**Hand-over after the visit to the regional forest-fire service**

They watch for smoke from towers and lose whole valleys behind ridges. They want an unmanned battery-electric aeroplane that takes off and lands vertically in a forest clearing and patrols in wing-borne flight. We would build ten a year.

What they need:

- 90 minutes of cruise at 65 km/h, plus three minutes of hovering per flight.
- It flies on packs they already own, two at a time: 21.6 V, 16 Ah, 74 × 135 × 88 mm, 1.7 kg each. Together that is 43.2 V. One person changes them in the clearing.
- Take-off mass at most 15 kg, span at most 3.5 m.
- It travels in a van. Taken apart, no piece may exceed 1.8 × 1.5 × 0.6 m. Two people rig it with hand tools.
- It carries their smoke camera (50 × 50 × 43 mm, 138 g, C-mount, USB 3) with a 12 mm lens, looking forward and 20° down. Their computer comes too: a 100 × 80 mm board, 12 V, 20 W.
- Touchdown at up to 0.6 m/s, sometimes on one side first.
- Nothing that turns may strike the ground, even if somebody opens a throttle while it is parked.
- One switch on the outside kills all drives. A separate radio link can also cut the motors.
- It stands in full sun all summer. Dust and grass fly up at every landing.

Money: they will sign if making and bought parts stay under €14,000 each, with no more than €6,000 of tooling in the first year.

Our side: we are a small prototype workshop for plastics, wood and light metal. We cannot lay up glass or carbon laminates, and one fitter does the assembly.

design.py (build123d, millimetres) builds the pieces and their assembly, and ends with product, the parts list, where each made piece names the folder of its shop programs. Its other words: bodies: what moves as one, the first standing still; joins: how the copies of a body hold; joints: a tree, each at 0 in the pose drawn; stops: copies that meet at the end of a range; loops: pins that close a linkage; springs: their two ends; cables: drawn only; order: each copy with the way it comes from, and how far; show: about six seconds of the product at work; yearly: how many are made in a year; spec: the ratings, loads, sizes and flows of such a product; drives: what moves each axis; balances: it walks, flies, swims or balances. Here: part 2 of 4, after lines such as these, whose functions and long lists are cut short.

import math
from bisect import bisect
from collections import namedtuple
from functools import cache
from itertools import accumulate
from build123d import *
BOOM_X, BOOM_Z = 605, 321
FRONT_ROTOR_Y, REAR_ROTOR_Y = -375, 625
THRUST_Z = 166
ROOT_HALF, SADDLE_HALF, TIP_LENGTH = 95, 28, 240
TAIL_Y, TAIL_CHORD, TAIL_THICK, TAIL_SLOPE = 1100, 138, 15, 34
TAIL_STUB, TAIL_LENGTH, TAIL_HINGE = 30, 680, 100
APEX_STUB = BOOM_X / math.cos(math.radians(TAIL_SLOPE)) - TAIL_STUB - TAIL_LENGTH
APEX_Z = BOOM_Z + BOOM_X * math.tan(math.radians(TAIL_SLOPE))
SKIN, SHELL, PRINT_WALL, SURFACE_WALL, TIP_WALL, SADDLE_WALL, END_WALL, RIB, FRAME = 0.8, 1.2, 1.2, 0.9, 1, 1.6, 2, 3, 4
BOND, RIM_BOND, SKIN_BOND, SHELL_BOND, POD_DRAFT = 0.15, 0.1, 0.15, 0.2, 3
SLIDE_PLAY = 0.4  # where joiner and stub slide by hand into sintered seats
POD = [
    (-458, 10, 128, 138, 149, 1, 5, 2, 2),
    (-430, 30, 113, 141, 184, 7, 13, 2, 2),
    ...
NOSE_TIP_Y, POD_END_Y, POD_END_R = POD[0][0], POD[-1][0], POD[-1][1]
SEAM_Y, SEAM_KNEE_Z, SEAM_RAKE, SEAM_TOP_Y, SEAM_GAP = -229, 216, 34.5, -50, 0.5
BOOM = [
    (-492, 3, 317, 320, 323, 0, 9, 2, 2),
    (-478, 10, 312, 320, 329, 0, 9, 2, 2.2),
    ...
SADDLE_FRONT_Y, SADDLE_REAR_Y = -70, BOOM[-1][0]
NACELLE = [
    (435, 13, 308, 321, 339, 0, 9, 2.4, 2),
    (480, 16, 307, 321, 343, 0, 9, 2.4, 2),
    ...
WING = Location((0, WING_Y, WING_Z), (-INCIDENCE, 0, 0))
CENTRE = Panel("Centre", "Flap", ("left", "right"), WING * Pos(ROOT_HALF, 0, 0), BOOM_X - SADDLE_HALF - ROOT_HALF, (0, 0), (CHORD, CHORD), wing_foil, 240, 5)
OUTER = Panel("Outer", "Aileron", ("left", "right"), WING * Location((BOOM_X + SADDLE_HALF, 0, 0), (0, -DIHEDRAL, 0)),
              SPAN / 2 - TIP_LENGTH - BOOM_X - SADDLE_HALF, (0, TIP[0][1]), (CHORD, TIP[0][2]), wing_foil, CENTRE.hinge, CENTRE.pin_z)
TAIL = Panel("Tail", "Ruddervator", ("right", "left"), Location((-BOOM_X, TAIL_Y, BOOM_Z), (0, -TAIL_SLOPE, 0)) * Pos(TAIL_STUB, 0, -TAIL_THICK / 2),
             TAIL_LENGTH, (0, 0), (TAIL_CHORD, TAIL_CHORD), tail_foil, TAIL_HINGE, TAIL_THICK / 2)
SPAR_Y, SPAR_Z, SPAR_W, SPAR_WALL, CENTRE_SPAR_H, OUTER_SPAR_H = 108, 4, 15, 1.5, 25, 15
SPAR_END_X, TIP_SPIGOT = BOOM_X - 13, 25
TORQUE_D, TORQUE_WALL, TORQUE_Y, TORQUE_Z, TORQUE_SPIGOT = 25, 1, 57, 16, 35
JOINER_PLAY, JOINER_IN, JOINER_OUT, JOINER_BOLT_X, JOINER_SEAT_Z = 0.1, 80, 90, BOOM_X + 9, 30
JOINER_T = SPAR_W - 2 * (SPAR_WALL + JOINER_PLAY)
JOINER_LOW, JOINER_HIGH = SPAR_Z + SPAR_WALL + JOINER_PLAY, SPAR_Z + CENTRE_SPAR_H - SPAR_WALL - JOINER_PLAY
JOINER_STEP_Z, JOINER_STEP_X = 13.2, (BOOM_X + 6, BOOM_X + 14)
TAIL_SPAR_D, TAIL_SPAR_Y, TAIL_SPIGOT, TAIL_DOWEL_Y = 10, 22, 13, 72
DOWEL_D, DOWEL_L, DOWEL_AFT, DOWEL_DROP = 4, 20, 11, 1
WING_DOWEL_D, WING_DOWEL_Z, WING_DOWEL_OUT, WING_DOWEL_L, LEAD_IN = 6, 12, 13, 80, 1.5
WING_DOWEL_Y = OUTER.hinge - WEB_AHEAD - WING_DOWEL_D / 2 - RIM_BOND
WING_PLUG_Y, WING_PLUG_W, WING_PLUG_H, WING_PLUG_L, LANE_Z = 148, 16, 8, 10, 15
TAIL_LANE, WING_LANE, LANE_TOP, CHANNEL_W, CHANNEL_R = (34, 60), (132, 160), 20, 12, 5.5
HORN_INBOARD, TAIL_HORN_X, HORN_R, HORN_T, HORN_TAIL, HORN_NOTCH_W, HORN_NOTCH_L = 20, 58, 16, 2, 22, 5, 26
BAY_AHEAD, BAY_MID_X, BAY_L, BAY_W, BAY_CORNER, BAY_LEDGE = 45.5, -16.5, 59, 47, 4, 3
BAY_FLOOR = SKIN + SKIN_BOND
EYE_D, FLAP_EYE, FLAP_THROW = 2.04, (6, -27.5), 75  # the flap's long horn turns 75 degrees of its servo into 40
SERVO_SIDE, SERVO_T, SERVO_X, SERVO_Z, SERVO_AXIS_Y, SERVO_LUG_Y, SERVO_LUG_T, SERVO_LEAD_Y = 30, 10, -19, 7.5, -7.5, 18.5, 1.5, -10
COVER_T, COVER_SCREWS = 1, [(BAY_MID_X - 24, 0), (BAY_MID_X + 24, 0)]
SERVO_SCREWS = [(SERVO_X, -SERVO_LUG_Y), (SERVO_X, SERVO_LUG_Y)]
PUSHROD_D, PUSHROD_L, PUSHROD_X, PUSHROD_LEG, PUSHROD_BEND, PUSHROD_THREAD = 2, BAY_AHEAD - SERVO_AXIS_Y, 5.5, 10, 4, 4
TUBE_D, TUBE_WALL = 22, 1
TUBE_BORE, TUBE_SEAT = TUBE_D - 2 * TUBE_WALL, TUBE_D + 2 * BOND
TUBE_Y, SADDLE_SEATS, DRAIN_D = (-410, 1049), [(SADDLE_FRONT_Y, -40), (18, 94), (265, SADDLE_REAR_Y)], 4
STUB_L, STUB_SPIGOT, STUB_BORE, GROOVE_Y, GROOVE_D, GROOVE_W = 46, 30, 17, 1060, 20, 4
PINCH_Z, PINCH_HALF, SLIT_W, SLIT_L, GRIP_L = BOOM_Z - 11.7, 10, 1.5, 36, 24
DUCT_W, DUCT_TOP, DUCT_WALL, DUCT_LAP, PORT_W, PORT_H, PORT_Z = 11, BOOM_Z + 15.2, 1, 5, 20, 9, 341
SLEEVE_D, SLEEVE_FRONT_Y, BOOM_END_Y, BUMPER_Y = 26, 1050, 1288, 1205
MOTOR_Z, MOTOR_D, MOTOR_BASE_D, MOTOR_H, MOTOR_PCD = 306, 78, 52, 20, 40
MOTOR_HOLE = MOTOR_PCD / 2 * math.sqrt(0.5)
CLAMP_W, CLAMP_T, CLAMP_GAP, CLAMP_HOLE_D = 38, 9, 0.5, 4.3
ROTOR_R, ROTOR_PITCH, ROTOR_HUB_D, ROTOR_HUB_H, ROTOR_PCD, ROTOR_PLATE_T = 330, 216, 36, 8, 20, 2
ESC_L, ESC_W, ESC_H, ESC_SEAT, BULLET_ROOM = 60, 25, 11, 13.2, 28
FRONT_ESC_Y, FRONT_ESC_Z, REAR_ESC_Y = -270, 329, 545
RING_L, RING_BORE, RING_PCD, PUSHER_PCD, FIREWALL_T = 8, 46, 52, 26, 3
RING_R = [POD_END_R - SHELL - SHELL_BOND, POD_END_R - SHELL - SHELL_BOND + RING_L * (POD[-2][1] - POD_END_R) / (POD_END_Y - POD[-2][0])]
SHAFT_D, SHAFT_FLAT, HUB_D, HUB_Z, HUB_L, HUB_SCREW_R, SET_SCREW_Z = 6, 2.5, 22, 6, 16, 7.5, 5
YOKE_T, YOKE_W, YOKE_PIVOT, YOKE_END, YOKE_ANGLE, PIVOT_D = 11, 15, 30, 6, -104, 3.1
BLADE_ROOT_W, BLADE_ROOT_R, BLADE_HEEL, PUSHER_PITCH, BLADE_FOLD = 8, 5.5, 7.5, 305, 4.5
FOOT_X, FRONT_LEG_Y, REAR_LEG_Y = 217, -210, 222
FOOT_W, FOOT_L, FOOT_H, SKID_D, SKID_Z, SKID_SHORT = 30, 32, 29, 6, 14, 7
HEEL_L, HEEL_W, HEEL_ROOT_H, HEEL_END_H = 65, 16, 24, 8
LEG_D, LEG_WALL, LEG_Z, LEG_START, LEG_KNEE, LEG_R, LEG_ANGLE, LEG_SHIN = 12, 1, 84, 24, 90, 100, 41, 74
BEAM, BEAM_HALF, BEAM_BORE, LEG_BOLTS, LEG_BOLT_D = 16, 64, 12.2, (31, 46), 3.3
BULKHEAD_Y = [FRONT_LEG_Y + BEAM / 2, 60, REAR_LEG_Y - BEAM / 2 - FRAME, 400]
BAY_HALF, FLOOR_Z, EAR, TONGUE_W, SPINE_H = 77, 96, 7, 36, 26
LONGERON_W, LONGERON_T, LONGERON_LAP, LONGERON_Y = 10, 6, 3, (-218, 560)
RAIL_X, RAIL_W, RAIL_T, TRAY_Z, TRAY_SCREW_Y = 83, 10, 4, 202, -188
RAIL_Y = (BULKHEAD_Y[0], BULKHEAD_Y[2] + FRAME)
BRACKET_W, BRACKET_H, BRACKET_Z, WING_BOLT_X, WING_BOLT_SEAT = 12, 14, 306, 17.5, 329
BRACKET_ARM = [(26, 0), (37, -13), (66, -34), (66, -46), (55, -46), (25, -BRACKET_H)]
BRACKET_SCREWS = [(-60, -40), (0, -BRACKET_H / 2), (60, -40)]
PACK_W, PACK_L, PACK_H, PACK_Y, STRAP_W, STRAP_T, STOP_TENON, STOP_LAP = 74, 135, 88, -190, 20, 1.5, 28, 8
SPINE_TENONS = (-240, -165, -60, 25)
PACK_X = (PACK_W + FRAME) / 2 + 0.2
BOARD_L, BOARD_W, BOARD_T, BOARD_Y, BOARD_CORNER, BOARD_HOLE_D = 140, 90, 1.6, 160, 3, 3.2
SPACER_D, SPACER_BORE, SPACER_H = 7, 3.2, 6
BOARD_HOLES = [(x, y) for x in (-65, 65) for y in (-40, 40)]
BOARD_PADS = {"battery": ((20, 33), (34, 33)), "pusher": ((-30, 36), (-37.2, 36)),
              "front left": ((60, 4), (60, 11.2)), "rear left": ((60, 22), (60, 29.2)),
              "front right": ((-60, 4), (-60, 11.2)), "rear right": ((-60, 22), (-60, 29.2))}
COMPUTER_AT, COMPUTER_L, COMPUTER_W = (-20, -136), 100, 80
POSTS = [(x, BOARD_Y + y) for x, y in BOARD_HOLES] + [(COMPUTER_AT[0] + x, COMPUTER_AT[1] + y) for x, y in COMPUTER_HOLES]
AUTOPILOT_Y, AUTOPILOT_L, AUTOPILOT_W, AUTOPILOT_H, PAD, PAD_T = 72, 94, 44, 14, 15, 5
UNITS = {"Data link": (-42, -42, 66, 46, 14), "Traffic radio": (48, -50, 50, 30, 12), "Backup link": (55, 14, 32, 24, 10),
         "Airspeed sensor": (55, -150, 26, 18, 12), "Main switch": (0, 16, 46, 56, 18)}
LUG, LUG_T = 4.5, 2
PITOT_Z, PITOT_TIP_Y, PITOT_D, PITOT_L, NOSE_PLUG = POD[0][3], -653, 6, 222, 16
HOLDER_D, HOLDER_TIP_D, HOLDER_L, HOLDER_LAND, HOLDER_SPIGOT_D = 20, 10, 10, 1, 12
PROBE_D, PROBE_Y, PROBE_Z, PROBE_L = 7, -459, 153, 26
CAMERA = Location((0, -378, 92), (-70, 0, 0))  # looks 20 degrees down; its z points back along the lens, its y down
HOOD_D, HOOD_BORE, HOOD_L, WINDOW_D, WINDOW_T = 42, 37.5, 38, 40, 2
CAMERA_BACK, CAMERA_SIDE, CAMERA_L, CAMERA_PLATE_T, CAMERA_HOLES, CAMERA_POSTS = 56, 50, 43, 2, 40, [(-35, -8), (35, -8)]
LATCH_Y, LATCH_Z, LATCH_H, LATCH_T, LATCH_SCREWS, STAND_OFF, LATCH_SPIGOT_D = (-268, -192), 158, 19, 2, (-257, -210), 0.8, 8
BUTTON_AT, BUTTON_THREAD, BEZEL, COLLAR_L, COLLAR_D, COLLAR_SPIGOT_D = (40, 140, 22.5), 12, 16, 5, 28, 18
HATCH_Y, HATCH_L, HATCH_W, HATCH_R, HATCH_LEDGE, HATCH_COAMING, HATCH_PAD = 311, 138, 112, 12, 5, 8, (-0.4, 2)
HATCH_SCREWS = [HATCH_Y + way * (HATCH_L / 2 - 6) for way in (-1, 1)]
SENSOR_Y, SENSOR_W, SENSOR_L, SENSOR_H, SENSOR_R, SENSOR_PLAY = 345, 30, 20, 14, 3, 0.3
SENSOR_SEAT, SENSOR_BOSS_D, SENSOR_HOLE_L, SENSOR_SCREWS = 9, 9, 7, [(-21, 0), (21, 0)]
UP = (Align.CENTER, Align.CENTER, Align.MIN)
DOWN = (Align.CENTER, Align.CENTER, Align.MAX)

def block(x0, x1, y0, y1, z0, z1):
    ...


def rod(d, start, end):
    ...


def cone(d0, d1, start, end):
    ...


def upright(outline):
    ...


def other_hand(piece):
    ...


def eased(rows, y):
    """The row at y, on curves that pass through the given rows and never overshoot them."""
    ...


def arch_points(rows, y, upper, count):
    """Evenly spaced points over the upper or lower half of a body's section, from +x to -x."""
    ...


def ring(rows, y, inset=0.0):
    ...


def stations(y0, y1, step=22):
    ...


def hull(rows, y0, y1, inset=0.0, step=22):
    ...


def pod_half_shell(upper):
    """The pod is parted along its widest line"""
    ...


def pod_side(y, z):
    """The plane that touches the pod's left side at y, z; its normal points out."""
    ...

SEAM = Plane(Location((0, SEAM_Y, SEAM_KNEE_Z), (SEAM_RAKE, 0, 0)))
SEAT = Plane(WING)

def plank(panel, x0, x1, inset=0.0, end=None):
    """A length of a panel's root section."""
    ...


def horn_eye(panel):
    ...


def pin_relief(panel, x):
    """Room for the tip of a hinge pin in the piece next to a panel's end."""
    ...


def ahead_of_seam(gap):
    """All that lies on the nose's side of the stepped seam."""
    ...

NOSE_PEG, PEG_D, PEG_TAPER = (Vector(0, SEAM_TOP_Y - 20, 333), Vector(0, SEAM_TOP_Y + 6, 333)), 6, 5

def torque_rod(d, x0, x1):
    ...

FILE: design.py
def horn(eye):
    """The eye is reamed; glue keys into the hole at the root."""
    y, z = eye
    with BuildPart() as part:
        with BuildSketch():
            with BuildLine():
                RadiusArc((-4, 0), (0, 4), 4)
                Polyline((0, 4), (HORN_TAIL, 1), (HORN_TAIL, -3.5), (y + 3.2, z - 2.4))
                RadiusArc((y + 3.2, z - 2.4), (y - 4, z), 4)
                Line((y - 4, z), (-4, 0))
            make_face()
            Circle(1.5, mode=Mode.SUBTRACT)
            with Locations(eye):
                Circle(EYE_D / 2, mode=Mode.SUBTRACT)
        extrude(amount=HORN_T)
    return part.part


def make_horn():
    return horn(horn_eye(OUTER))


def make_flap_horn():
    return horn(horn_eye(CENTRE))


def make_pushrod():
    tip = PUSHROD_X - PUSHROD_LEG
    with BuildPart() as part:
        with BuildLine():
            FilletPolyline((tip, 0), (PUSHROD_X, 0), (PUSHROD_X, PUSHROD_L), (tip, PUSHROD_L), radius=PUSHROD_BEND)
        with BuildSketch(Plane.YZ.offset(tip)):
            Circle(PUSHROD_D / 2)
        sweep()
    return part.part


def make_servo_frame():
    top, lug_seat = TAIL_THICK - BAY_FLOOR, SERVO_Z + SERVO_LUG_T / 2
    with BuildPart() as part:
        with BuildSketch(Pos(BAY_MID_X, 0, BAY_FLOOR)):
            RectangleRounded(BAY_L + 2 * BAY_LEDGE, BAY_W + 2 * BAY_LEDGE, BAY_CORNER + BAY_LEDGE)
        extrude(amount=2)
        with Locations((SERVO_X, 0, BAY_FLOOR)):
            Box(16, BAY_W + 1, top - BAY_FLOOR, align=UP)
        with Locations(*((x, y, BAY_FLOOR) for x, y in COVER_SCREWS)):
            Cylinder(3, 7, align=UP)
        add(block(SERVO_X - SERVO_SIDE / 2 - 0.3, 3, -SERVO_SIDE / 2 - 0.3, SERVO_SIDE / 2 + 0.3, 0, top), mode=Mode.SUBTRACT)
        Box(6, BAY_W - 3, top, align=UP, mode=Mode.SUBTRACT)
        with Locations((SERVO_X, 0)):
            Box(10.6, 2 * SERVO_LUG_Y + 6.6, lug_seat, align=UP, mode=Mode.SUBTRACT)
        with Locations(*COVER_SCREWS, *SERVO_SCREWS):
            Hole(1.7 / 2)
    return part.part


def make_servo_cover():
    with BuildPart() as part:
        with BuildSketch():
            with Locations((BAY_MID_X, 0)):
                RectangleRounded(BAY_L - 0.6, BAY_W - 0.6, BAY_CORNER)
            with Locations((0, SERVO_AXIS_Y - 0.5)):
                RectangleRounded(4, 25, 1, mode=Mode.SUBTRACT)
            with Locations(*COVER_SCREWS):
                Circle(1.2, mode=Mode.SUBTRACT)
        extrude(amount=COVER_T)
    return part.part


# ================================================================ booms
def along_boom(d, y0, y1):
    return rod(d, (0, y0, BOOM_Z), (0, y1, BOOM_Z))


def slab(y0, y1):
    return block(-40, 40, y0, y1, BOOM_Z - 40, BOOM_Z + 50)


def duct(y0, y1, more=0):
    """The way of the rear motor's leads along the top of the tube."""
    way = block(-DUCT_W / 2 - more, DUCT_W / 2 + more, y0, y1, BOOM_Z, DUCT_TOP + more)
    return way.fillet(2 + more, way.edges().filter_by(Axis.Y).group_by(Axis.Z)[-1])


def duct_notch(y):
    """An end of the cable cover lies here, and so clocks the nacelle to the saddle."""
    half = DUCT_W / 2 + DUCT_WALL + BOND
    return block(-half, half, y - DUCT_LAP - BOND, y + DUCT_LAP + BOND, BOOM_Z, BOOM_Z + 30)


def port(y0, y1, more=0):
    """The way of the leads from the saddle into the fairing."""
    way = block(-PORT_W / 2 - more, PORT_W / 2 + more, y0, y1, PORT_Z - PORT_H / 2 - more, PORT_Z + PORT_H / 2 + more)
    return way.fillet(2 + more, way.edges().filter_by(Axis.Y))


def tube_lead_in(y):
    """The boom tube is pushed in from behind."""
    return cone(TUBE_SEAT + 1.2, TUBE_SEAT - 0.8, (0, y, BOOM_Z), (0, y - 1, BOOM_Z))


def drains(*places):
    return [rod(DRAIN_D, (0, y, BOOM_Z - 20), (0, y, BOOM_Z)) for y in places]


def motor_floor(y):
    return block(-40, 40, y - MOTOR_BASE_D / 2 - 6, y + MOTOR_BASE_D / 2 + 6, MOTOR_Z - 5, MOTOR_Z + END_WALL)


def clamp_room(y):
    """The window under a fairing for the motor clamps, and the four holes above for the driver."""
    holes = [rod(8, (x, y + dy, BOOM_Z), (x, y + dy, BOOM_Z + 50)) for x in (MOTOR_HOLE, -MOTOR_HOLE) for dy in (MOTOR_HOLE, -MOTOR_HOLE)]
    half = CLAMP_W / 2 + 0.5
    return [block(-half, half, y - half, y + half, MOTOR_Z - 5, BOOM_Z), rod(MOTOR_BASE_D + 6, (0, y, MOTOR_Z - 5), (0, y, MOTOR_Z)), *holes]


@cache
def make_boom_saddle_left():
    """The node between the wing panels: it ties the boom to spar and torque tube, and takes the joiner."""
    wing, outer = WING, Pos(-BOOM_X, 0, 0) * OUTER.place
    spar_end = SPAR_END_X - BOOM_X
    stub = (wing * plank(CENTRE, -SADDLE_HALF, SADDLE_HALF + 2)).split(Plane(outer * Plane.YZ.location), Keep.BOTTOM)
    room = hull(BOOM, SADDLE_FRONT_Y + 3, SADDLE_SEATS[-1][0], SADDLE_WALL) + wing * plank(CENTRE, END_WALL - SADDLE_HALF, SADDLE_HALF - 3, SADDLE_WALL, CENTRE.hinge + 20)
    dowel = lambda d, x: wing * rod(d, (x, WING_DOWEL_Y, WING_DOWEL_Z), (SADDLE_HALF + 1, WING_DOWEL_Y, WING_DOWEL_Z))
    plug = lambda more, x: outer * block(x, 1, WING_PLUG_Y - WING_PLUG_W / 2 - more, WING_PLUG_Y + WING_PLUG_W / 2 + more, LANE_Z - WING_PLUG_H / 2 - more, LANE_Z + WING_PLUG_H / 2 + more)
    spar = lambda x1, w, z0, z1: wing * block(-SADDLE_HALF - 1, x1, SPAR_Y - w / 2, SPAR_Y + w / 2, z0, z1)
    inside = [*(along_boom(SLEEVE_D, *seat) for seat in SADDLE_SEATS[:2]), block(-4, 4, *SADDLE_SEATS[1], 300, BOOM_Z), block(-1, 1, *SADDLE_SEATS[1], BOOM_Z, 360),
              torque_rod(TORQUE_D + 3, -SADDLE_HALF, SADDLE_HALF), spar(SADDLE_HALF, SPAR_W + 2 * END_WALL, SPAR_Z - END_WALL, 45),
              dowel(WING_DOWEL_D + 2 * END_WALL, SADDLE_HALF - WING_DOWEL_OUT), plug(1.5, -WING_PLUG_L)]
    with BuildPart() as part:
        add(hull(BOOM, SADDLE_FRONT_Y, SADDLE_REAR_Y))
        add(stub)
        add(room - inside, mode=Mode.SUBTRACT)
        add(spar(spar_end, SPAR_W + 2 * BOND, SPAR_Z - BOND, SPAR_Z + CENTRE_SPAR_H + BOND), mode=Mode.SUBTRACT)
        add(torque_rod(TORQUE_D + 2 * BOND, -SADDLE_HALF - 1, spar_end), mode=Mode.SUBTRACT)
        # A spigot is bonded inside the torque tube, and a tongue inside the spar; the joiner slides on the tongue.
        add(torque_rod(TORQUE_D - 2 * (TORQUE_WALL + BOND), spar_end - TORQUE_SPIGOT, spar_end + 1))
        add(wing * block(spar_end - JOINER_IN, spar_end + 1, SPAR_Y - JOINER_T / 2, SPAR_Y + JOINER_T / 2, JOINER_LOW, JOINER_STEP_Z - SLIDE_PLAY))
        add([torque_rod(TORQUE_D - 10, spar_end - TORQUE_SPIGOT, 0), torque_rod(TORQUE_D - 3, spar_end + 5, SADDLE_HALF - 4)], mode=Mode.SUBTRACT)
        add(along_boom(TUBE_SEAT, SADDLE_FRONT_Y, SADDLE_REAR_Y), mode=Mode.SUBTRACT)
        add([tube_lead_in(y) for _, y in SADDLE_SEATS], mode=Mode.SUBTRACT)
        add([port(SADDLE_FRONT_Y, SADDLE_FRONT_Y + 5, PRINT_WALL + BOND), duct(SADDLE_SEATS[-1][0] - 1, SADDLE_REAR_Y), duct_notch(SADDLE_REAR_Y)], mode=Mode.SUBTRACT)
        # The glue is injected through a hole under each seat; the two holes between them drain the hollow.
        add(drains(*(sum(seat) / 2 for seat in SADDLE_SEATS), -10, 180), mode=Mode.SUBTRACT)
        add(spar(SADDLE_HALF + 1, JOINER_T + SLIDE_PLAY, JOINER_STEP_Z - SLIDE_PLAY, JOINER_HIGH), mode=Mode.SUBTRACT)
        add(spar(SADDLE_HALF + 1, JOINER_T + SLIDE_PLAY, JOINER_LOW - 0.3, JOINER_HIGH).split(Plane.YZ.offset(spar_end + 5)), mode=Mode.SUBTRACT)
        add([wing * pin_relief(CENTRE, -SADDLE_HALF), outer * pin_relief(OUTER, 0)], mode=Mode.SUBTRACT)
        add(wing * cone(WING_DOWEL_D, WING_DOWEL_D + 4 * LEAD_IN, *((SADDLE_HALF + way * LEAD_IN - 0.5, WING_DOWEL_Y, WING_DOWEL_Z) for way in (-1, 1))), mode=Mode.SUBTRACT)
        add([dowel(WING_DOWEL_D + 0.3, SADDLE_HALF - WING_DOWEL_OUT - 1), plug(BOND, -WING_PLUG_L - 1)], mode=Mode.SUBTRACT)
        with Locations(wing * Pos(JOINER_BOLT_X - BOOM_X, SPAR_Y, JOINER_SEAT_Z + 10)):
            CounterBoreHole(4.5 / 2, 4, 10, 15)
        with BuildSketch(wing * Plane.YZ.offset(-SADDLE_HALF).location):
            with Locations((WING_PLUG_Y, LANE_Z)):
                RectangleRounded(46, 14, 3)
        extrude(amount=END_WALL + 1, mode=Mode.SUBTRACT)
    return part.part


def make_boom_saddle_right():
    return other_hand(make_boom_saddle_left())


FAIRING_NEST = 45  # turned like this the fairing lies across the powder bed's diagonal


@cache
def make_boom_fairing_left():
    """The front boom's shell; the motor controller lies in its outboard side, in the rotor's draught."""
    y0, y1, z0, z1 = FRONT_ESC_Y - ESC_L / 2, FRONT_ESC_Y + ESC_L / 2, FRONT_ESC_Z - ESC_W / 2, FRONT_ESC_Z + ESC_W / 2
    inside = [motor_floor(FRONT_ROTOR_Y), slab(TUBE_Y[0] - END_WALL, TUBE_Y[0] + 5), slab(-160, -160 + END_WALL), block(6, 40, y0 - END_WALL, y1 + END_WALL, z0 - END_WALL, z1 + END_WALL),
              block(ESC_SEAT - PRINT_WALL, 40, y0 - BULLET_ROOM + 10, y1 + BULLET_ROOM - 8, z0 - END_WALL, z1 + END_WALL)]
    with BuildPart() as shell:
        add(hull(BOOM, BOOM[0][0], SADDLE_FRONT_Y - SEAM_GAP, step=14))
        add(hull(BOOM, BOOM[1][0], SADDLE_FRONT_Y - 4, PRINT_WALL, 14) - inside, mode=Mode.SUBTRACT)
        add(port(SADDLE_FRONT_Y - 2, SADDLE_FRONT_Y + 4, PRINT_WALL))
        add([along_boom(TUBE_SEAT, TUBE_Y[0], SADDLE_FRONT_Y), along_boom(STUB_BORE, TUBE_Y[0] - 3, TUBE_Y[0]), tube_lead_in(SADDLE_FRONT_Y - SEAM_GAP)], mode=Mode.SUBTRACT)
        add([port(-165, SADDLE_FRONT_Y + 4), block(-3, 3, TUBE_Y[0] - 3, TUBE_Y[0] + 6, BOOM_Z, PORT_Z), *drains(-440, -250, -110)], mode=Mode.SUBTRACT)
        add(clamp_room(FRONT_ROTOR_Y), mode=Mode.SUBTRACT)
        # The pocket runs on past both ends of the controller, so that fingers can push its bullets home.
        add(block(ESC_SEAT, 40, y0 - BULLET_ROOM, y1 + BULLET_ROOM, z0 - 0.3, z1 + 0.3), mode=Mode.SUBTRACT)
        with BuildSketch(Plane.YZ.offset(12)):
            with Locations((y1 + BULLET_ROOM + 10, FRONT_ESC_Z + 1)):
                RectangleRounded(32, 24, 4)
        extrude(amount=20, mode=Mode.SUBTRACT)
        with BuildSketch(Pos(2, FRONT_ROTOR_Y + 34, BOOM_Z + 20)):
            RectangleRounded(12, 22, 4)
        extrude(amount=20, mode=Mode.SUBTRACT)
    with BuildPart() as part:
        add(shell.part, rotation=(0, 0, FAIRING_NEST))
    return part.part


def make_boom_fairing_right():
    return other_hand(make_boom_fairing_left())


def make_rear_nacelle():
    start, end, y0, y1, seat = NACELLE[0][0], NACELLE[-1][0], REAR_ESC_Y - ESC_L / 2, REAR_ESC_Y + ESC_L / 2, BOOM_Z + ESC_SEAT
    with BuildPart() as part:
        add(hull(NACELLE, start, end, step=14))
        add(hull(NACELLE, start + 30, end - 25, PRINT_WALL, 14) - [motor_floor(REAR_ROTOR_Y), block(-40, 40, y0 - BULLET_ROOM - END_WALL, y1, seat - 4, seat + 30)], mode=Mode.SUBTRACT)
        add([along_boom(TUBE_SEAT, start, end), tube_lead_in(end)], mode=Mode.SUBTRACT)
        add(clamp_room(REAR_ROTOR_Y), mode=Mode.SUBTRACT)
        add([block(-ESC_W / 2 - 0.3, ESC_W / 2 + 0.3, y0 - BULLET_ROOM, y1 + 0.3, seat, seat + 30), block(-9, 9, y1, y1 + BULLET_ROOM, seat + 1, seat + 30)], mode=Mode.SUBTRACT)
        add([duct(start, start + 31), duct_notch(start), duct(y0 - BULLET_ROOM - 3, y0 - BULLET_ROOM + 1, 4), *drains(REAR_ESC_Y)], mode=Mode.SUBTRACT)
    return part.part


def make_cable_cover():
    """It roofs the rear motor's leads between saddle and nacelle"""
    ends = SADDLE_REAR_Y - DUCT_LAP, NACELLE[0][0] + DUCT_LAP
    with BuildPart() as part:
        add(duct(*ends, DUCT_WALL))
        add([duct(*ends), along_boom(TUBE_SEAT, *ends)], mode=Mode.SUBTRACT)
    return part.part


def make_boom_stub():
    """Bonded in the boom's end; the tail's socket is clamped on it, and the pinch screw lies in its groove"""
    with BuildPart() as part:
        Cylinder((TUBE_BORE - BOND) / 2, STUB_SPIGOT, align=DOWN)
        chamfer(part.edges().sort_by(Axis.Z)[0], 0.5)
        Cylinder(TUBE_D / 2, STUB_L, align=UP)
        with BuildSketch(Plane.XY.offset(GROOVE_Y - TUBE_Y[1])):
            Circle(TUBE_D)
            Circle(GROOVE_D / 2, mode=Mode.SUBTRACT)
        extrude(amount=GROOVE_W / 2, both=True, mode=Mode.SUBTRACT)
        Hole(STUB_BORE / 2)
    return part.part


def make_motor_clamp():
    """Half a tube clamp; the motor's own screws, at 0.9 N m, draw two halves shut on the boom."""
    back = BOOM_Z - MOTOR_Z
    with BuildPart() as part:
        with BuildSketch() as outline:
            with Locations((0, CLAMP_GAP)):
                Rectangle(CLAMP_W, back - CLAMP_GAP, align=(Align.CENTER, Align.MIN))
            chamfer(outline.vertices().group_by(Axis.Y)[-1], 1)
            Circle(TUBE_D / 2, mode=Mode.SUBTRACT)
        extrude(amount=CLAMP_T)
        with Locations(Location((0, back, CLAMP_T / 2), (-90, 0, 0))):
            with GridLocations(2 * MOTOR_HOLE, 0, 2, 1):
                Hole(CLAMP_HOLE_D / 2)
    return part.part


def make_rotor_plate():
    with BuildPart() as part:
        with BuildSketch():
            Circle(ROTOR_HUB_D / 2 - 2)
            Circle(SHAFT_D / 2 + 0.1, mode=Mode.SUBTRACT)
            with PolarLocations(ROTOR_PCD / 2, 4, 45):
                Circle(3.4 / 2, mode=Mode.SUBTRACT)
        extrude(amount=ROTOR_PLATE_T)
    return part.part


def tail_end_holes(x, way, lane_depth):
    """Seats for a tail panel's spar and dowel, and the cable lane between them, in the panel's frame."""
    at = lambda depth, y: (x + way * depth, y, TAIL.pin_z)
    lane = block(*sorted((x, x + way * lane_depth)), *TAIL_LANE, TAIL.pin_z - 4, TAIL.pin_z + 4)
    return [rod(TAIL_SPAR_D + 2 * BOND, at(0, TAIL_SPAR_Y), at(TAIL_SPIGOT + 0.5, TAIL_SPAR_Y)), rod(DOWEL_D + 2 * BOND, at(0, TAIL_DOWEL_Y), at(DOWEL_L / 2 + 0.5, TAIL_DOWEL_Y)), lane, pin_relief(TAIL, x)]

def tail_end_room(x, way, depth):
    """The hollow behind the spar's seat, with a sleeve round the dowel."""
    at = lambda depth: (x + way * depth, TAIL_DOWEL_Y, TAIL.pin_z)
    room = plank(TAIL, *sorted((x + way * END_WALL, x + way * depth)), PRINT_WALL, TAIL_CHORD - 8)
    return room.split(Plane.XZ.offset(-TAIL_SPAR_Y - TAIL_SPAR_D), Keep.BOTTOM) - rod(2 * DOWEL_D, at(0), at(DOWEL_L / 2 + END_WALL))


@cache
def make_tail_socket_right():
    panel, r, floor = Pos(BOOM_X, 0, 0) * TAIL.place, SLEEVE_D / 2, TUBE_Y[1] + STUB_L
    pinch = lambda d, x0, x1: rod(d, (x0, GROOVE_Y, PINCH_Z), (x1, GROOVE_Y, PINCH_Z))
    with BuildPart() as part:
        with BuildSketch(Plane.XY.offset(BOOM_Z)):
            with BuildLine():
                Polyline((0, BOOM_END_Y), (0, SLEEVE_FRONT_Y), (-r, SLEEVE_FRONT_Y), (-r, BOOM_END_Y - r))
                RadiusArc((-r, BOOM_END_Y - r), (0, BOOM_END_Y), r)
            make_face()
        revolve(axis=Axis((0, 0, BOOM_Z), (0, 1, 0)))
        add(panel * plank(TAIL, -TAIL_STUB, 0))
        add(pinch(9, -PINCH_HALF, PINCH_HALF))
        add(rod(20, (0, BUMPER_Y, BOOM_Z - r - 0.5), (0, BUMPER_Y, BOOM_Z)))
        add([along_boom(TUBE_D + 0.1, SLEEVE_FRONT_Y, floor), along_boom(TUBE_BORE, floor, floor + RIB)], mode=Mode.SUBTRACT)
        # The springy mouth grips the stub; behind it, where the slit runs out, the bore is relieved to a sliding fit
        add(along_boom(TUBE_D + SLIDE_PLAY, SLEEVE_FRONT_Y + GRIP_L, floor), mode=Mode.SUBTRACT)
        add(cone(TUBE_D + 1.6, TUBE_D - 0.4, (0, SLEEVE_FRONT_Y, BOOM_Z), (0, SLEEVE_FRONT_Y + 1, BOOM_Z)), mode=Mode.SUBTRACT)
        add([pinch(3.4, -r, r), pinch(7.6, PINCH_HALF, 2 * r), pinch(7.6, -PINCH_HALF, -2 * r)], mode=Mode.SUBTRACT)
        add([block(-SLIT_W / 2, SLIT_W / 2, SLEEVE_FRONT_Y, SLEEVE_FRONT_Y + SLIT_L, BOOM_Z - 20, BOOM_Z), *drains(BOOM_END_Y - 2 * r)], mode=Mode.SUBTRACT)
        add(along_boom(SLEEVE_D - 3, floor + RIB, BOOM_END_Y - r), mode=Mode.SUBTRACT)
        add([panel * hole for hole in tail_end_holes(0, -1, TAIL_STUB)], mode=Mode.SUBTRACT)
        add(panel * tail_end_room(0, -1, TAIL_STUB - r - 1), mode=Mode.SUBTRACT)
    return part.part


def make_tail_socket_left():
    return other_hand(make_tail_socket_right())


def make_apex_connector():
    panel = Pos(0, -TAIL_Y, -APEX_Z) * TAIL.place
    with BuildPart() as part:
        add(panel * plank(TAIL, TAIL_LENGTH, TAIL_LENGTH + 2 * APEX_STUB))
        split(bisect_by=Plane.YZ, keep=Keep.BOTTOM)
        add([panel * hole for hole in tail_end_holes(TAIL_LENGTH, 1, APEX_STUB - 4)], mode=Mode.SUBTRACT)
        add(panel * tail_end_room(TAIL_LENGTH, 1, 2 * APEX_STUB), mode=Mode.SUBTRACT)
        mirror(about=Plane.YZ)
    return part.part


# ================================================================ pod
LEG_HOLE_D = LEG_D + 3
# Ram air enters by a sunken inlet in the belly, passes avionics and pusher motor, and leaves under the motor and through the firewall
INLET = [(10, -180), (16, -130), (30, -88), (30, -70)]
INLET_END_Y, INLET_TOP_Z, OUTLET_Y, VENT_X, VENT_L, VENT_W = -58, 87, 566, (-12, 0, 12), 36, 7
# foam seals, squeezed by about a third
SEAT_GAP, RIDGE_LIFT, GASKET_T, LIP_GAP, LIP_SEAL_T, RIDGE_SEAL_T = 1.8, 0.4, 3, 1.35, 2, 0.8
LIP_L, LIP_T, LIP_TOP_Z = 6, 1.5, 324


def side_hole(y, z, d):
    wall = pod_side(y, z)
    return rod(d, wall.origin + wall.z_dir * 5, wall.origin - wall.z_dir * 5)


def belly(y):
    """The plane that touches the belly at y; its normal points in."""
    at = lambda y: Vector(0, y, eased(POD, y)[2])
    return Plane(at(y), (1, 0, 0), Vector(1, 0, 0).cross(at(y + 1) - at(y - 1)))


def plan(half, r):
    """An outline that is symmetric about the centre line, with round corners."""
    face = Face(Wire.make_polygon([*half, *((-x, y) for x, y in half[::-1])]))
    return face.fillet_2d(r, face.vertices()) if r else face


def inlet_plan():
    return plan(INLET, 7)


def hatch_plan(more=0):
    return plan([(HATCH_W / 2 + more, HATCH_Y + way * (HATCH_L / 2 + more)) for way in (-1, 1)], HATCH_R + more)


def belly_layer(outline, outer, inner):
    """The part of the belly over an outline, between two depths under its surface."""
    box = outline.bounding_box()
    return (hull(POD, box.min.Y - 5, box.max.Y + 5, outer) & upright(outline)).solid() - hull(POD, box.min.Y - 5, box.max.Y + 5, inner)


def make_air_inlet():
    """The ramp and side walls of the sunken inlet, bonded over its opening"""
    seat, (_, start), (throat, _) = SHELL + SHELL_BOND, INLET[0], INLET[-1]
    walls = lambda more, end: plan([(INLET[0][0] + more, start - more), *((x + more, y) for x, y in INLET[1:-1]), (throat + more, end)], 0)

    def ramp(lift):
        low = belly(start).origin.Z + seat + 0.5 + lift
        side = [(start - 9, 0), (0, 0), (0, INLET_TOP_Z + lift), (INLET_END_Y, INLET_TOP_Z + lift), (start, low), (start - 9, low)]
        return Solid.extrude(Face(Wire.make_polygon([(-BAY_HALF, y, z) for y, z in side])), (2 * BAY_HALF, 0, 0))
    with BuildPart() as part:
        add(belly_layer(walls(7, INLET_END_Y), seat, seat + END_WALL))
        add((belly_layer(walls(END_WALL, INLET_END_Y), seat + PRINT_WALL / 2, 24) & ramp(END_WALL)).solid())
        add((upright(walls(0, 0)) & ramp(0)).solid(), mode=Mode.SUBTRACT)
    return part.part


def make_hatch_frame():
    """Bonded inside the belly, it stiffens the opening and is the ledge for the hatch"""
    seat = SHELL + SHELL_BOND
    with BuildPart() as part:
        add(belly_layer(hatch_plan(7), seat, seat + END_WALL))
        add(belly_layer(hatch_plan(), seat + END_WALL / 2, seat + HATCH_COAMING))
        add(upright(hatch_plan(-HATCH_LEDGE)), mode=Mode.SUBTRACT)
        # Notches let the rear legs' screws pass.
        add([rod(7, (side * x, REAR_LEG_Y, LEG_Z), (side * x, HATCH_Y, LEG_Z)) for x in LEG_BOLTS for side in (1, -1)], mode=Mode.SUBTRACT)
        with Locations(*(belly(y).offset(HATCH_PAD[1]) for y in HATCH_SCREWS)):
            Cylinder(5.5, HATCH_COAMING, align=UP)
            Cylinder(5.8, 3, align=DOWN, mode=Mode.SUBTRACT)
            Cylinder(4 / 2, 3 * HATCH_COAMING, mode=Mode.SUBTRACT)
    return part.part


def make_hatch():
    """It carries the ground sensor. Through it a hand reaches the pusher's bullets, and a straight driver the rear legs' screws"""
    seat = belly(SENSOR_Y).offset(SENSOR_SEAT)
    with BuildPart() as part:
        add(belly_layer(hatch_plan(-SEAM_GAP), 0, SHELL + SHELL_BOND / 2))
        with Locations(*(belly(y).offset(HATCH_PAD[0]) for y in HATCH_SCREWS)):
            Cylinder(4.5, HATCH_PAD[1] - HATCH_PAD[0], align=UP)
            Cylinder(3.4 / 2, 8, mode=Mode.SUBTRACT)
        with Locations(seat):
            with Locations(*SENSOR_SCREWS):
                Cylinder(SENSOR_BOSS_D / 2, SENSOR_SEAT - SHELL / 2, align=DOWN)
                Cylinder(4 / 2, SENSOR_HOLE_L, align=DOWN, mode=Mode.SUBTRACT)
        with BuildSketch(seat):
            RectangleRounded(SENSOR_W + 2 * SENSOR_PLAY, SENSOR_L + 2 * SENSOR_PLAY, SENSOR_R + SENSOR_PLAY)
        extrude(amount=-2 * SENSOR_SEAT, mode=Mode.SUBTRACT)
    return part.part


def make_pod_upper_shell():
    with BuildPart() as part:
        add(pod_half_shell(True))
        split(bisect_by=SEAM, keep=Keep.BOTTOM)
        split(bisect_by=SEAT.offset(-SEAT_GAP), keep=Keep.BOTTOM)
    return part.part


def make_pod_lower_shell():
    latch_hole = side_hole(LATCH_SCREWS[1], LATCH_Z, LATCH_SPIGOT_D + 2 * BOND)
    with BuildPart() as part:
        add(pod_half_shell(False))
        add([rod(LEG_HOLE_D, (-FOOT_X, y, LEG_Z), (FOOT_X, y, LEG_Z)) for y in (FRONT_LEG_Y, REAR_LEG_Y)] + [latch_hole, latch_hole.mirror(Plane.YZ)], mode=Mode.SUBTRACT)
        with BuildSketch():
            with Locations(*((x, OUTLET_Y) for x in VENT_X)):
                SlotOverall(VENT_L, VENT_W, rotation=90)
        extrude(amount=THRUST_Z, mode=Mode.SUBTRACT)
        add([upright(inlet_plan()), upright(hatch_plan())], mode=Mode.SUBTRACT)
    return part.part


NOSE_NEST = Rot(12, 0, 0) * Pos(0, -SEAM_Y, -THRUST_Z)  # tipped like this the nose fits the powder bed


@cache
def seam_hull(inset):
    return hull(POD, SEAM_Y - 2 * LIP_L, SEAM_TOP_Y + 2 * LIP_L, inset)


def seam_band(inset, start, end, keep=None):
    """The slice of the inset pod between two distances ahead of the seam; keep takes what lies above or below the lip's top."""
    band = (seam_hull(inset) & ahead_of_seam(end)).solid() - ahead_of_seam(start)
    return band.split(Plane.XY.offset(LIP_TOP_Z), keep) if keep else band


def make_lip_seal():
    with BuildPart() as part:
        add(seam_band(SHELL + LIP_GAP - LIP_SEAL_T, 0, 1 - LIP_L, Keep.BOTTOM))
        add(seam_hull(SHELL + LIP_GAP), mode=Mode.SUBTRACT)
    return part.part


def make_ridge_seal():
    with BuildPart() as part:
        add(seam_band(PRINT_WALL / 2, SEAM_GAP, SEAM_GAP - RIDGE_SEAL_T, Keep.TOP))
        add(seam_hull(SHELL + LIP_GAP + LIP_T), mode=Mode.SUBTRACT)
    return part.part


def make_seat_gasket():
    """It lies between the wing root and the rim of the upper shell."""
    def rim(y):
        arch_on_seat = [SEAT.to_local_coords(p) for p in arch_points(POD, y, True, 400)[:201]]
        return min(arch_on_seat, key=lambda p: abs(p.Z + SEAT_GAP))
    end = next(y for y in range(200, 320) if rim(y).X < 1)
    side = [rim(y) for y in (*stations(SEAM_TOP_Y - 16, end - 24), end - 12)]
    around = lambda out, tail: [*((p.X + out, p.Y) for p in side), (0, rim(end).Y + tail), *((-p.X - out, p.Y) for p in side[::-1])]
    with BuildPart() as part:
        with BuildSketch():
            with BuildLine():
                outer = Spline(*around(0.8, 2))
                inner = Spline(*around(-4, -6))
                Line(outer @ 0, inner @ 0)
                Line(outer @ 1, inner @ 1)
            make_face()
        extrude(amount=GASKET_T)
    return part.part


def make_nose():
    """It slides on from the front: a lip enters the pod, a peg the wing root, and a latch tab on each side keeps it there."""
    both = lambda solid: [solid, solid.mirror(Plane.YZ)]
    wall = pod_side(LATCH_SCREWS[0], LATCH_Z)
    flange, spigot = seam_band(PRINT_WALL / 2, SEAM_GAP + END_WALL, SEAM_GAP), seam_band(SHELL + LIP_GAP, END_WALL, -LIP_L, Keep.BOTTOM)
    lip = flange + spigot - seam_hull(SHELL + LIP_GAP + LIP_T)
    boss = lambda d, depth: both(rod(d, wall.origin + wall.z_dir * STAND_OFF, wall.origin - wall.z_dir * depth))
    posts = lambda d, z0: [CAMERA * rod(d, (x, y, z0), (x, y, CAMERA_BACK - CAMERA_PLATE_T)) for x, y in CAMERA_POSTS]
    inside = [CAMERA * rod(HOOD_D + 4, (0, 0, -40), (0, 0, HOOD_L + END_WALL)), *posts(9, -50), block(-6, 6, NOSE_PEG[0].Y - 8, 0, NOSE_PEG[0].Z - 6, 400),
              block(-50, 50, NOSE_TIP_Y - 1, NOSE_TIP_Y + NOSE_PLUG, 0, 400)]
    with BuildPart() as shell:
        add(hull(POD, NOSE_TIP_Y, SEAM_TOP_Y + 8, step=NOSE_PLUG))
        add(hull(POD, NOSE_TIP_Y, SEAM_TOP_Y + 8 + NOSE_PLUG, PRINT_WALL, NOSE_PLUG) - inside, mode=Mode.SUBTRACT)
        add(ahead_of_seam(SEAM_GAP), mode=Mode.INTERSECT)
        add([lip, rod(PEG_D, *NOSE_PEG), cone(PEG_D, 2, NOSE_PEG[1], NOSE_PEG[1] + (0, PEG_TAPER, 0)), *boss(10, 7)])
        add([CAMERA * rod(HOOD_D + 2 * BOND, (0, 0, -60), (0, 0, HOOD_L)), CAMERA * rod(HOOD_BORE + 1, (0, 0, 0), (0, 0, HOOD_L + 4)), *posts(4, CAMERA_BACK - 11), *boss(4, 8)], mode=Mode.SUBTRACT)
        add([rod(d + 2 * BOND, (0, NOSE_TIP_Y - 5, z), (0, NOSE_TIP_Y + PROBE_L, z)) for d, z in ((HOLDER_SPIGOT_D, PITOT_Z), (PROBE_D, PROBE_Z))], mode=Mode.SUBTRACT)
    with BuildPart() as part:
        with Locations(NOSE_NEST):
            add(shell.part)
    return part.part


LATCH = pod_side(sum(LATCH_Y) / 2, LATCH_Z)


def make_latch_tab_left():
    def side(y, lift):
        wall = pod_side(y, LATCH_Z)
        point = LATCH.to_local_coords(wall.origin + wall.z_dir * lift)
        return point.X, point.Z
    along = (LATCH_Y[0], *LATCH_SCREWS, LATCH_Y[1])
    with BuildPart() as part:
        with BuildSketch(Plane.XZ):
            with BuildLine():
                inner, outer = Spline(*(side(y, STAND_OFF - 0.1) for y in along)), Spline(*(side(y, STAND_OFF + LATCH_T + 0.5) for y in along))
                Line(inner @ 0, outer @ 0)
                Line(inner @ 1, outer @ 1)
            make_face()
        extrude(amount=LATCH_H / 2, both=True)
        with Locations(*(LATCH.location.inverse() * pod_side(y, LATCH_Z).location * Pos(0, 0, STAND_OFF) for y in LATCH_SCREWS)):
            Cylinder(5.3, 2, align=DOWN, mode=Mode.SUBTRACT)
            with Locations((0, 0, LATCH_T + 2)):
                CounterBoreHole(3.4 / 2, 3.3, 2, 6)
    return part.part


def make_latch_tab_right():
    return other_hand(make_latch_tab_left())


def make_latch_nut():
    """A flanged boss, bonded through the pod's side from within; it holds the latch's insert."""
    neck = STAND_OFF + SHELL + SHELL_BOND
    with BuildPart() as part:
        Cylinder(LATCH_SPIGOT_D / 2, 8, align=DOWN)
        with Locations((0, 0, -neck)):
            Box(11, LATCH_SPIGOT_D + 1, 3, align=DOWN)
        Hole(4 / 2)
    return part.part


def make_button_collar():
    """It takes button and nut first, and is then bonded into the wing tip from above"""
    with BuildPart() as part:
        Cylinder(COLLAR_D / 2, END_WALL, align=DOWN)
        Cylinder(COLLAR_SPIGOT_D / 2, COLLAR_L, align=DOWN)
        Hole(BUTTON_THREAD / 2 + 0.1)
    return part.part


def make_pitot_holder():
    with BuildPart() as part:
        with BuildSketch(Plane.XZ):
            Polygon((0, -HOLDER_L), (HOLDER_TIP_D / 2, -HOLDER_L), (HOLDER_D / 2, -HOLDER_LAND), (HOLDER_D / 2, 0), (HOLDER_SPIGOT_D / 2, 0), (HOLDER_SPIGOT_D / 2, NOSE_PLUG), (0, NOSE_PLUG), align=None)
        revolve()
        Hole((PITOT_D + BOND) / 2)
    return part.part


def make_lens_hood():
    with BuildPart() as part:
        Cylinder(HOOD_D / 2, HOOD_L, align=DOWN)
        CounterBoreHole(HOOD_BORE / 2, WINDOW_D / 2, WINDOW_T + 1)
    return part.part


def longeron_x(y):
    slope = (eased(POD, y + 1)[1] - eased(POD, y - 1)[1]) / 2
    return min(pod_side(y, THRUST_Z + z).origin.X for z in (LONGERON_T / 2, -LONGERON_T / 2)) - (SHELL + SHELL_BOND) * math.hypot(1, slope)


def lap_x(y):
    return longeron_x(y + FRAME / 2) - LONGERON_W + LONGERON_LAP


def make_longeron():
    """It lies behind the parting line: its notches space the bulkheads, and both shells are bonded to its edge."""
    with BuildPart() as part:
        with BuildSketch():
            with BuildLine():
                outer = Spline(*((longeron_x(y), y) for y in stations(*LONGERON_Y)))
                inner = Spline(*((longeron_x(y) - LONGERON_W, y) for y in stations(*LONGERON_Y)))
                Line(outer @ 0, inner @ 0)
                Line(outer @ 1, inner @ 1)
            make_face()
            with Locations(*((lap_x(y), y + FRAME / 2) for y in BULKHEAD_Y)):
                Rectangle(LONGERON_W, FRAME + 2 * BOND, align=(Align.MAX, Align.CENTER), mode=Mode.SUBTRACT)
        extrude(amount=LONGERON_T)
    return part.part


def bulkhead(k, top, legs=False, wing=False, straps=False, mortise=False):
    faces = (BULKHEAD_Y[k], BULKHEAD_Y[k] + FRAME)
    y = min(faces, key=longeron_x)
    with BuildPart() as part:
        with BuildSketch():
            add(Plane.XZ.offset(-y).to_local_coords(Face(ring(POD, y, SHELL + SHELL_BOND))))
            Rectangle(300, 2 * top, mode=Mode.INTERSECT)
            notch = lap_x(BULKHEAD_Y[k]) - BOND
            with Locations((notch + 15, THRUST_Z), (-notch - 15, THRUST_Z)):
                Rectangle(30, LONGERON_T + 2 * BOND, mode=Mode.SUBTRACT)
            if legs or wing:
                half = [(BAY_HALF, FLOOR_Z), (BAY_HALF, 228), (44, 266)]
                opening = Polygon(*half, *((-x, z) for x, z in half[::-1]), align=None, mode=Mode.PRIVATE)
                add(opening.face().fillet_2d(6, opening.vertices()), mode=Mode.SUBTRACT)
                with Locations((0, TRAY_Z - RAIL_T)):
                    Rectangle(2 * (RAIL_X + BOND) + RAIL_W, RAIL_T + RIB + 0.6, align=(Align.CENTER, Align.MIN), mode=Mode.SUBTRACT)
            else:
                with Locations((35, 172), (-35, 172)):
                    SlotOverall(104, 36, rotation=90, mode=Mode.SUBTRACT)
                with Locations((0, PHASE_HOLE_Z)):
                    Circle(8, mode=Mode.SUBTRACT)
            if legs:
                with Locations(*((side * x, LEG_Z) for x in LEG_BOLTS for side in (1, -1))):
                    Circle(LEG_BOLT_D / 2, mode=Mode.SUBTRACT)
            if straps:
                with Locations((PACK_X, FLOOR_Z), (-PACK_X, FLOOR_Z)):
                    RectangleRounded(STRAP_W + 2, 2 * STRAP_T + 1, 0.8, mode=Mode.SUBTRACT)
                with Locations((0, FLOOR_Z)):
                    Rectangle(2 * (BAY_HALF + EAR + BOND), FRAME + BOND, align=(Align.CENTER, Align.MIN), mode=Mode.SUBTRACT)
            if mortise:
                with Locations((0, FLOOR_Z)):
                    RectangleRounded(TONGUE_W + 20, 28, 4)
                    Rectangle(TONGUE_W + 2 * BOND, FRAME + BOND, align=(Align.CENTER, Align.MIN), mode=Mode.SUBTRACT)
            if wing:
                with Locations(*((x, BRACKET_Z + z) for x, z in BRACKET_SCREWS)):
                    Circle(4.2 / 2, mode=Mode.SUBTRACT)
        extrude(amount=FRAME)
    return part.part


PHASE_HOLE_Z, PUSHER_ESC_Y = 148, 252
TIE_Y, TIE_W, TIE_T, TIE_SPAN, TIE_H, TIE_HEAD, TIE_RUN = 578, 2.5, 1, 17.6, 4, 4.5, 7


def make_nose_bulkhead():
    return bulkhead(0, SEAM_KNEE_Z + 5, legs=True, straps=True)


def make_front_wing_bulkhead():
    return bulkhead(1, BRACKET_Z + 5, wing=True, mortise=True)


def make_rear_wing_bulkhead():
    return bulkhead(2, BRACKET_Z + 5, legs=True, wing=True)


def make_tail_bulkhead():
    return bulkhead(3, BRACKET_Z)


def make_wing_bracket():
    """A yoke, bonded and screwed to its bulkhead; its arms spread the wing's rolling moment over 120 mm."""
    with BuildPart() as part:
        with BuildSketch():
            add(plan(BRACKET_ARM, 4.5))
        extrude(amount=BRACKET_W, dir=(0, 0, 1))
        with Locations(*BRACKET_SCREWS):
            Hole(4 / 2)
        with Locations(Location((0, 0, BRACKET_W / 2), (-90, 0, 0))):
            with GridLocations(2 * WING_BOLT_X, 0, 2, 1):
                Hole(5 / 2)
    return part.part


def make_tray_rail():
    with BuildPart() as part:
        Box(RAIL_W, RAIL_Y[1] - RAIL_Y[0], RAIL_T, align=(Align.CENTER, Align.MIN, Align.CENTER))
        with Locations((0, TRAY_SCREW_Y - RAIL_Y[0])):
            Hole(3 / 2)
    return part.part


def lugs(name):
    x, y, length, _, _ = UNITS[name]
    return [(x, y + way * (length / 2 + LUG)) for way in (-1, 1)]


def make_equipment_tray():
    """It carries power board, main switch, pusher controller and avionics, and slides in until its ears meet the nose bulkhead."""
    # x, y, width and length of the windows for air and cables
    windows = [(*COMPUTER_AT, 74, 74), (-42, -42, 34, 50), (8, -50, 30, 60), (-54, 24, 36, 32), (0, AUTOPILOT_Y, 50, 40), (0, BOARD_Y, 112, 88)]
    with BuildPart() as part:
        with BuildSketch():
            with Locations((0, sum(RAIL_Y) / 2)):
                RectangleRounded(2 * RAIL_X + RAIL_W - 0.4, RAIL_Y[1] - RAIL_Y[0], 2)
            with Locations((0, RAIL_Y[0])):
                RectangleRounded(2 * (RAIL_X + EAR) + RAIL_W - 4, EAR, 1, align=(Align.CENTER, Align.MAX))
                Rectangle(2 * RAIL_X + RAIL_W - 0.4, EAR)
            with Locations((0, PUSHER_ESC_Y - 4)):
                RectangleRounded(ESC_W + 10, ESC_L + 14, 3)
            for x, y, width, length in windows:
                with Locations((x, y)):
                    RectangleRounded(width, length, 6, mode=Mode.SUBTRACT)
            with Locations(*POSTS, *(at for name in UNITS for at in lugs(name)), (RAIL_X, TRAY_SCREW_Y), (-RAIL_X, TRAY_SCREW_Y)):
                Circle(3.4 / 2, mode=Mode.SUBTRACT)
        extrude(amount=RIB)
    return part.part


def make_battery_tray():
    """Its ears run in slots of the nose bulkhead up to their shoulders, and its tongue in a mortise of the next."""
    wide, narrow, ledge, ear, face = BAY_HALF - 7, TONGUE_W / 2, PACK_L / 2 + 11, BAY_HALF + EAR, BULKHEAD_Y[0]
    half = [(wide, PACK_Y - ledge), (wide, PACK_Y + ledge), (narrow, PACK_Y + ledge + 2 * narrow), (narrow, BULKHEAD_Y[1] + 2 * FRAME)]
    with BuildPart() as part:
        with BuildSketch() as outline:
            Polygon(*half, *((-x, y) for x, y in half[::-1]), align=None)
            fillet(outline.vertices(), 4)
            with Locations((0, face)):
                RectangleRounded(2 * ear, 24, 3)
                RectangleRounded(2 * (ear + 5), 14, 2, align=(Align.CENTER, Align.MAX))
            with Locations(*((0, y) for y in SPINE_TENONS)):
                Rectangle(FRAME + 2 * BOND, STOP_TENON + 2 * BOND, mode=Mode.SUBTRACT)
            with Locations((0, PACK_Y)):
                with GridLocations(2 * PACK_X, PACK_L + FRAME, 2, 2):
                    Rectangle(STRAP_W + 2, FRAME, mode=Mode.SUBTRACT)
                with Locations((0, (PACK_L + FRAME) / 2)):
                    Rectangle(STOP_TENON + 2 * BOND, FRAME + 2 * BOND, mode=Mode.SUBTRACT)
            # a spanner reaches the front legs' nuts through these windows
            with Locations(*((side * sum(LEG_BOLTS) / 2, BULKHEAD_Y[0] + FRAME) for side in (1, -1))):
                RectangleRounded(34, 62, 5, align=(Align.CENTER, Align.MIN), mode=Mode.SUBTRACT)
        extrude(amount=FRAME)
    return part.part


def make_battery_stop():
    with BuildPart() as part:
        with BuildSketch() as outline:
            Rectangle(46, 24, align=(Align.CENTER, Align.MIN))
            fillet(outline.vertices().group_by(Axis.Y)[-1], 5)
            Rectangle(STOP_TENON, FRAME, align=(Align.CENTER, Align.MAX))
            with Locations((0, STOP_LAP - BOND)):
                Rectangle(FRAME + 2 * BOND, SPINE_H, align=(Align.CENTER, Align.MIN), mode=Mode.SUBTRACT)
        extrude(amount=FRAME)
    return part.part


def make_battery_spine():
    """It stands between the packs and makes the tray a T-beam from bulkhead to bulkhead."""
    front, back, end = PACK_Y - PACK_L / 2, PACK_Y + PACK_L / 2 + FRAME / 2, BULKHEAD_Y[1] - 1
    with BuildPart() as part:
        with BuildSketch():
            Polygon((front, 0), (end, 0), (end, STOP_LAP), (back + SPINE_H, SPINE_H), (BULKHEAD_Y[0], SPINE_H), (front, STOP_LAP), align=None)
            with Locations(*((y, 0) for y in SPINE_TENONS)):
                Rectangle(STOP_TENON, FRAME, align=(Align.CENTER, Align.MAX))
            with Locations((back, 0)):
                Rectangle(FRAME + 2 * BOND, 2 * STOP_LAP, mode=Mode.SUBTRACT)
        extrude(amount=FRAME)
    return part.part


def make_board_spacer():
    with BuildPart() as part:
        Cylinder(SPACER_D / 2, SPACER_H, align=UP)
        Hole(SPACER_BORE / 2)
    return part.part


def make_damping_pad():
    with BuildPart() as part:
        with BuildSketch():
            RectangleRounded(PAD, PAD, 2)
        extrude(amount=PAD_T)
    return part.part


def make_vent_filter():
    """Coarse open-cell foam behind the air inlet keeps out what the rotors blow up from the ground"""
    with BuildPart() as part:
        with BuildSketch():
            RectangleRounded(2 * (INLET[-1][0] + END_WALL), 18, 1, align=(Align.CENTER, Align.MAX))
        extrude(amount=PAD_T)
    return part.part


def make_power_board():
    with BuildPart() as part:
        with BuildSketch():
            RectangleRounded(BOARD_L, BOARD_W, BOARD_CORNER)
            with Locations(*BOARD_HOLES):
                Circle(BOARD_HOLE_D / 2, mode=Mode.SUBTRACT)
            with Locations(*BOARD_PADS["battery"]):
                Circle(4.4 / 2, mode=Mode.SUBTRACT)
        extrude(amount=BOARD_T)
    return part.part


# ================================================================ pusher
def make_tail_ring():
    with BuildPart() as part:
        Cone(RING_R[1], RING_R[0], RING_L, align=DOWN)
        Hole(RING_BORE / 2)
        with PolarLocations(RING_PCD / 2, 4, 45):
            Hole(3 / 2)
    return part.part


def make_firewall():
    with BuildPart() as part:
        with BuildSketch():
            Circle(POD_END_R)
            Circle(SHAFT_D, mode=Mode.SUBTRACT)
            for circle in (RING_PCD, PUSHER_PCD):
                with PolarLocations(circle / 2, 4, 45):
                    Circle(3.4 / 2, mode=Mode.SUBTRACT)
            with PolarLocations(20, 4):
                SlotOverall(16, 6, rotation=90, mode=Mode.SUBTRACT)
        extrude(amount=FIREWALL_T)
    return part.part


def make_pusher_hub():
    with BuildPart() as part:
        Cylinder(HUB_D / 2, HUB_L, align=UP)
        chamfer(part.edges().sort_by(Axis.Z)[-1], 0.5)
        Hole(SHAFT_D / 2)
        with GridLocations(2 * HUB_SCREW_R, 0, 2, 1):
            Hole(3 / 2)
        with Locations(Location((0, 0, SET_SCREW_Z), (-90, 0, 0))):
            Cylinder(4 / 2, HUB_D, align=UP, mode=Mode.SUBTRACT)
    return part.part


def make_pusher_yoke():
    """Each blade swings in a fork; folded or flung out, a heel of its root stands on the fork's floor."""
    with BuildPart() as part:
        with BuildSketch():
            RectangleRounded(2 * (YOKE_PIVOT + YOKE_END), YOKE_W, 2)
            with GridLocations(2 * (YOKE_PIVOT - BLADE_HEEL) + 20, 0, 2, 1):
                RectangleRounded(20, BLADE_ROOT_W + 0.2, 2.2, mode=Mode.SUBTRACT)
        extrude(amount=YOKE_T)
        Hole(SHAFT_D / 2)
        with GridLocations(2 * HUB_SCREW_R, 0, 2, 1):
            Hole(3.4 / 2)
        with Locations(Location((0, 0, YOKE_T / 2), (90, 0, 0))):
            with GridLocations(2 * YOKE_PIVOT, 0, 2, 1):
                Hole(PIVOT_D / 2)
    return part.part


# ================================================================ landing gear
SHIN_WAY = Vector(math.cos(math.radians(LEG_ANGLE)), 0, -math.sin(math.radians(LEG_ANGLE)))
SHIN_TOP = Vector(LEG_KNEE - LEG_R * SHIN_WAY.Z, 0, -LEG_R * (1 - SHIN_WAY.X))
SHIN_END = SHIN_TOP + SHIN_WAY * LEG_SHIN


def make_leg():
    with BuildPart() as part:
        with BuildLine():
            Line((LEG_START, 0, 0), (LEG_KNEE, 0, 0))
            TangentArc((LEG_KNEE, 0, 0), SHIN_TOP, tangent=(1, 0, 0))
            Line(SHIN_TOP, SHIN_END)
        with BuildSketch(Plane.YZ.offset(LEG_START)):
            Circle(LEG_D / 2)
            Circle(LEG_D / 2 - LEG_WALL, mode=Mode.SUBTRACT)
        sweep()
        with Locations(*(Location((x, 0, 0), (90, 0, 0)) for x in LEG_BOLTS)):
            Hole(LEG_BOLT_D / 2)
    return part.part


def make_leg_beam():
    with BuildPart() as part:
        Box(2 * BEAM_HALF, BEAM, BEAM)
        with BuildSketch():
            Polygon((LEG_START - 1 - 0.3 * BEAM_BORE, 0), (BEAM_HALF, 0), (BEAM_HALF, BEAM_BORE / 2), (LEG_START - 1, BEAM_BORE / 2), align=None)
            mirror(about=Plane.YZ)
        revolve(axis=Axis.X, mode=Mode.SUBTRACT)
        with Locations(*(Location((side * x, 0, 0), (90, 0, 0)) for x in LEG_BOLTS for side in (1, -1))):
            Hole(LEG_BOLT_D / 2)
    return part.part


def foot(skid_way):
    ankle = SHIN_END + Vector(-FOOT_X, 0, LEG_Z)
    with BuildPart() as part:
        Box(FOOT_W, FOOT_L, FOOT_H, align=UP)
        fillet(part.edges(), 6)
        # The heel points away from the skid; it keeps the aircraft from tipping back when the packs are out.
        root, end = FOOT_L / 2, FOOT_L / 2 + HEEL_L
        with BuildSketch(Plane.YZ):
            Polygon(*((-skid_way * y, z) for y, z in ((root - 6, 0), (end, 0), (end, HEEL_END_H), (root, HEEL_ROOT_H), (root - 6, HEEL_ROOT_H))), align=None)
        extrude(amount=HEEL_W / 2, both=True)
        with Locations(Plane(ankle, z_dir=-SHIN_WAY)):
            Cylinder(LEG_D / 2 + BOND, FOOT_W, align=UP, mode=Mode.SUBTRACT)
        with Locations(Plane((0, skid_way * SKID_SHORT, SKID_Z), z_dir=(0, skid_way, 0))):
            Cylinder(SKID_D / 2 + BOND, FOOT_L, align=UP, mode=Mode.SUBTRACT)
    return part.part


def make_foot_a():
    return foot(1)


def make_foot_b():
    return foot(-1)


# ================================================================ bought: carbon stock
def round_stock(d, length, bore=0, edge=0.3):
    with BuildPart() as part:
        Cylinder(d / 2, length, align=UP)
        chamfer(part.edges().filter_by(GeomType.CIRCLE), edge)
        if bore:
            Hole(bore / 2)
    return part.part


def spar_stock(high, length):
    with BuildPart() as part:
        with BuildSketch(Plane.YZ):
            with Locations((SPAR_Y, SPAR_Z + high / 2)):
                Rectangle(SPAR_W, high)
                Rectangle(SPAR_W - 2 * SPAR_WALL, high - 2 * SPAR_WALL, mode=Mode.SUBTRACT)
        extrude(amount=length)
    return part.part


def make_centre_spar():
    return spar_stock(CENTRE_SPAR_H, 2 * SPAR_END_X)


def make_outer_spar():
    return spar_stock(OUTER_SPAR_H, OUTER.length + TIP_SPIGOT)


def make_tail_spar():
    return round_stock(TAIL_SPAR_D, TAIL_LENGTH + 2 * TAIL_SPIGOT, TAIL_SPAR_D - 2)


def make_wing_dowel():
    return round_stock(WING_DOWEL_D, WING_DOWEL_L, edge=LEAD_IN)


def make_dowel():
    return round_stock(DOWEL_D, DOWEL_L)


def make_boom_tube():
    return round_stock(TUBE_D, TUBE_Y[1] - TUBE_Y[0], TUBE_BORE)

def make_torque_tube():
    return round_stock(TORQUE_D, 2 * SPAR_END_X, TORQUE_D - 2 * TORQUE_WALL)


def make_skid_rod():
    return round_stock(SKID_D, REAR_LEG_Y - FRONT_LEG_Y - 2 * SKID_SHORT, SKID_D - 2)
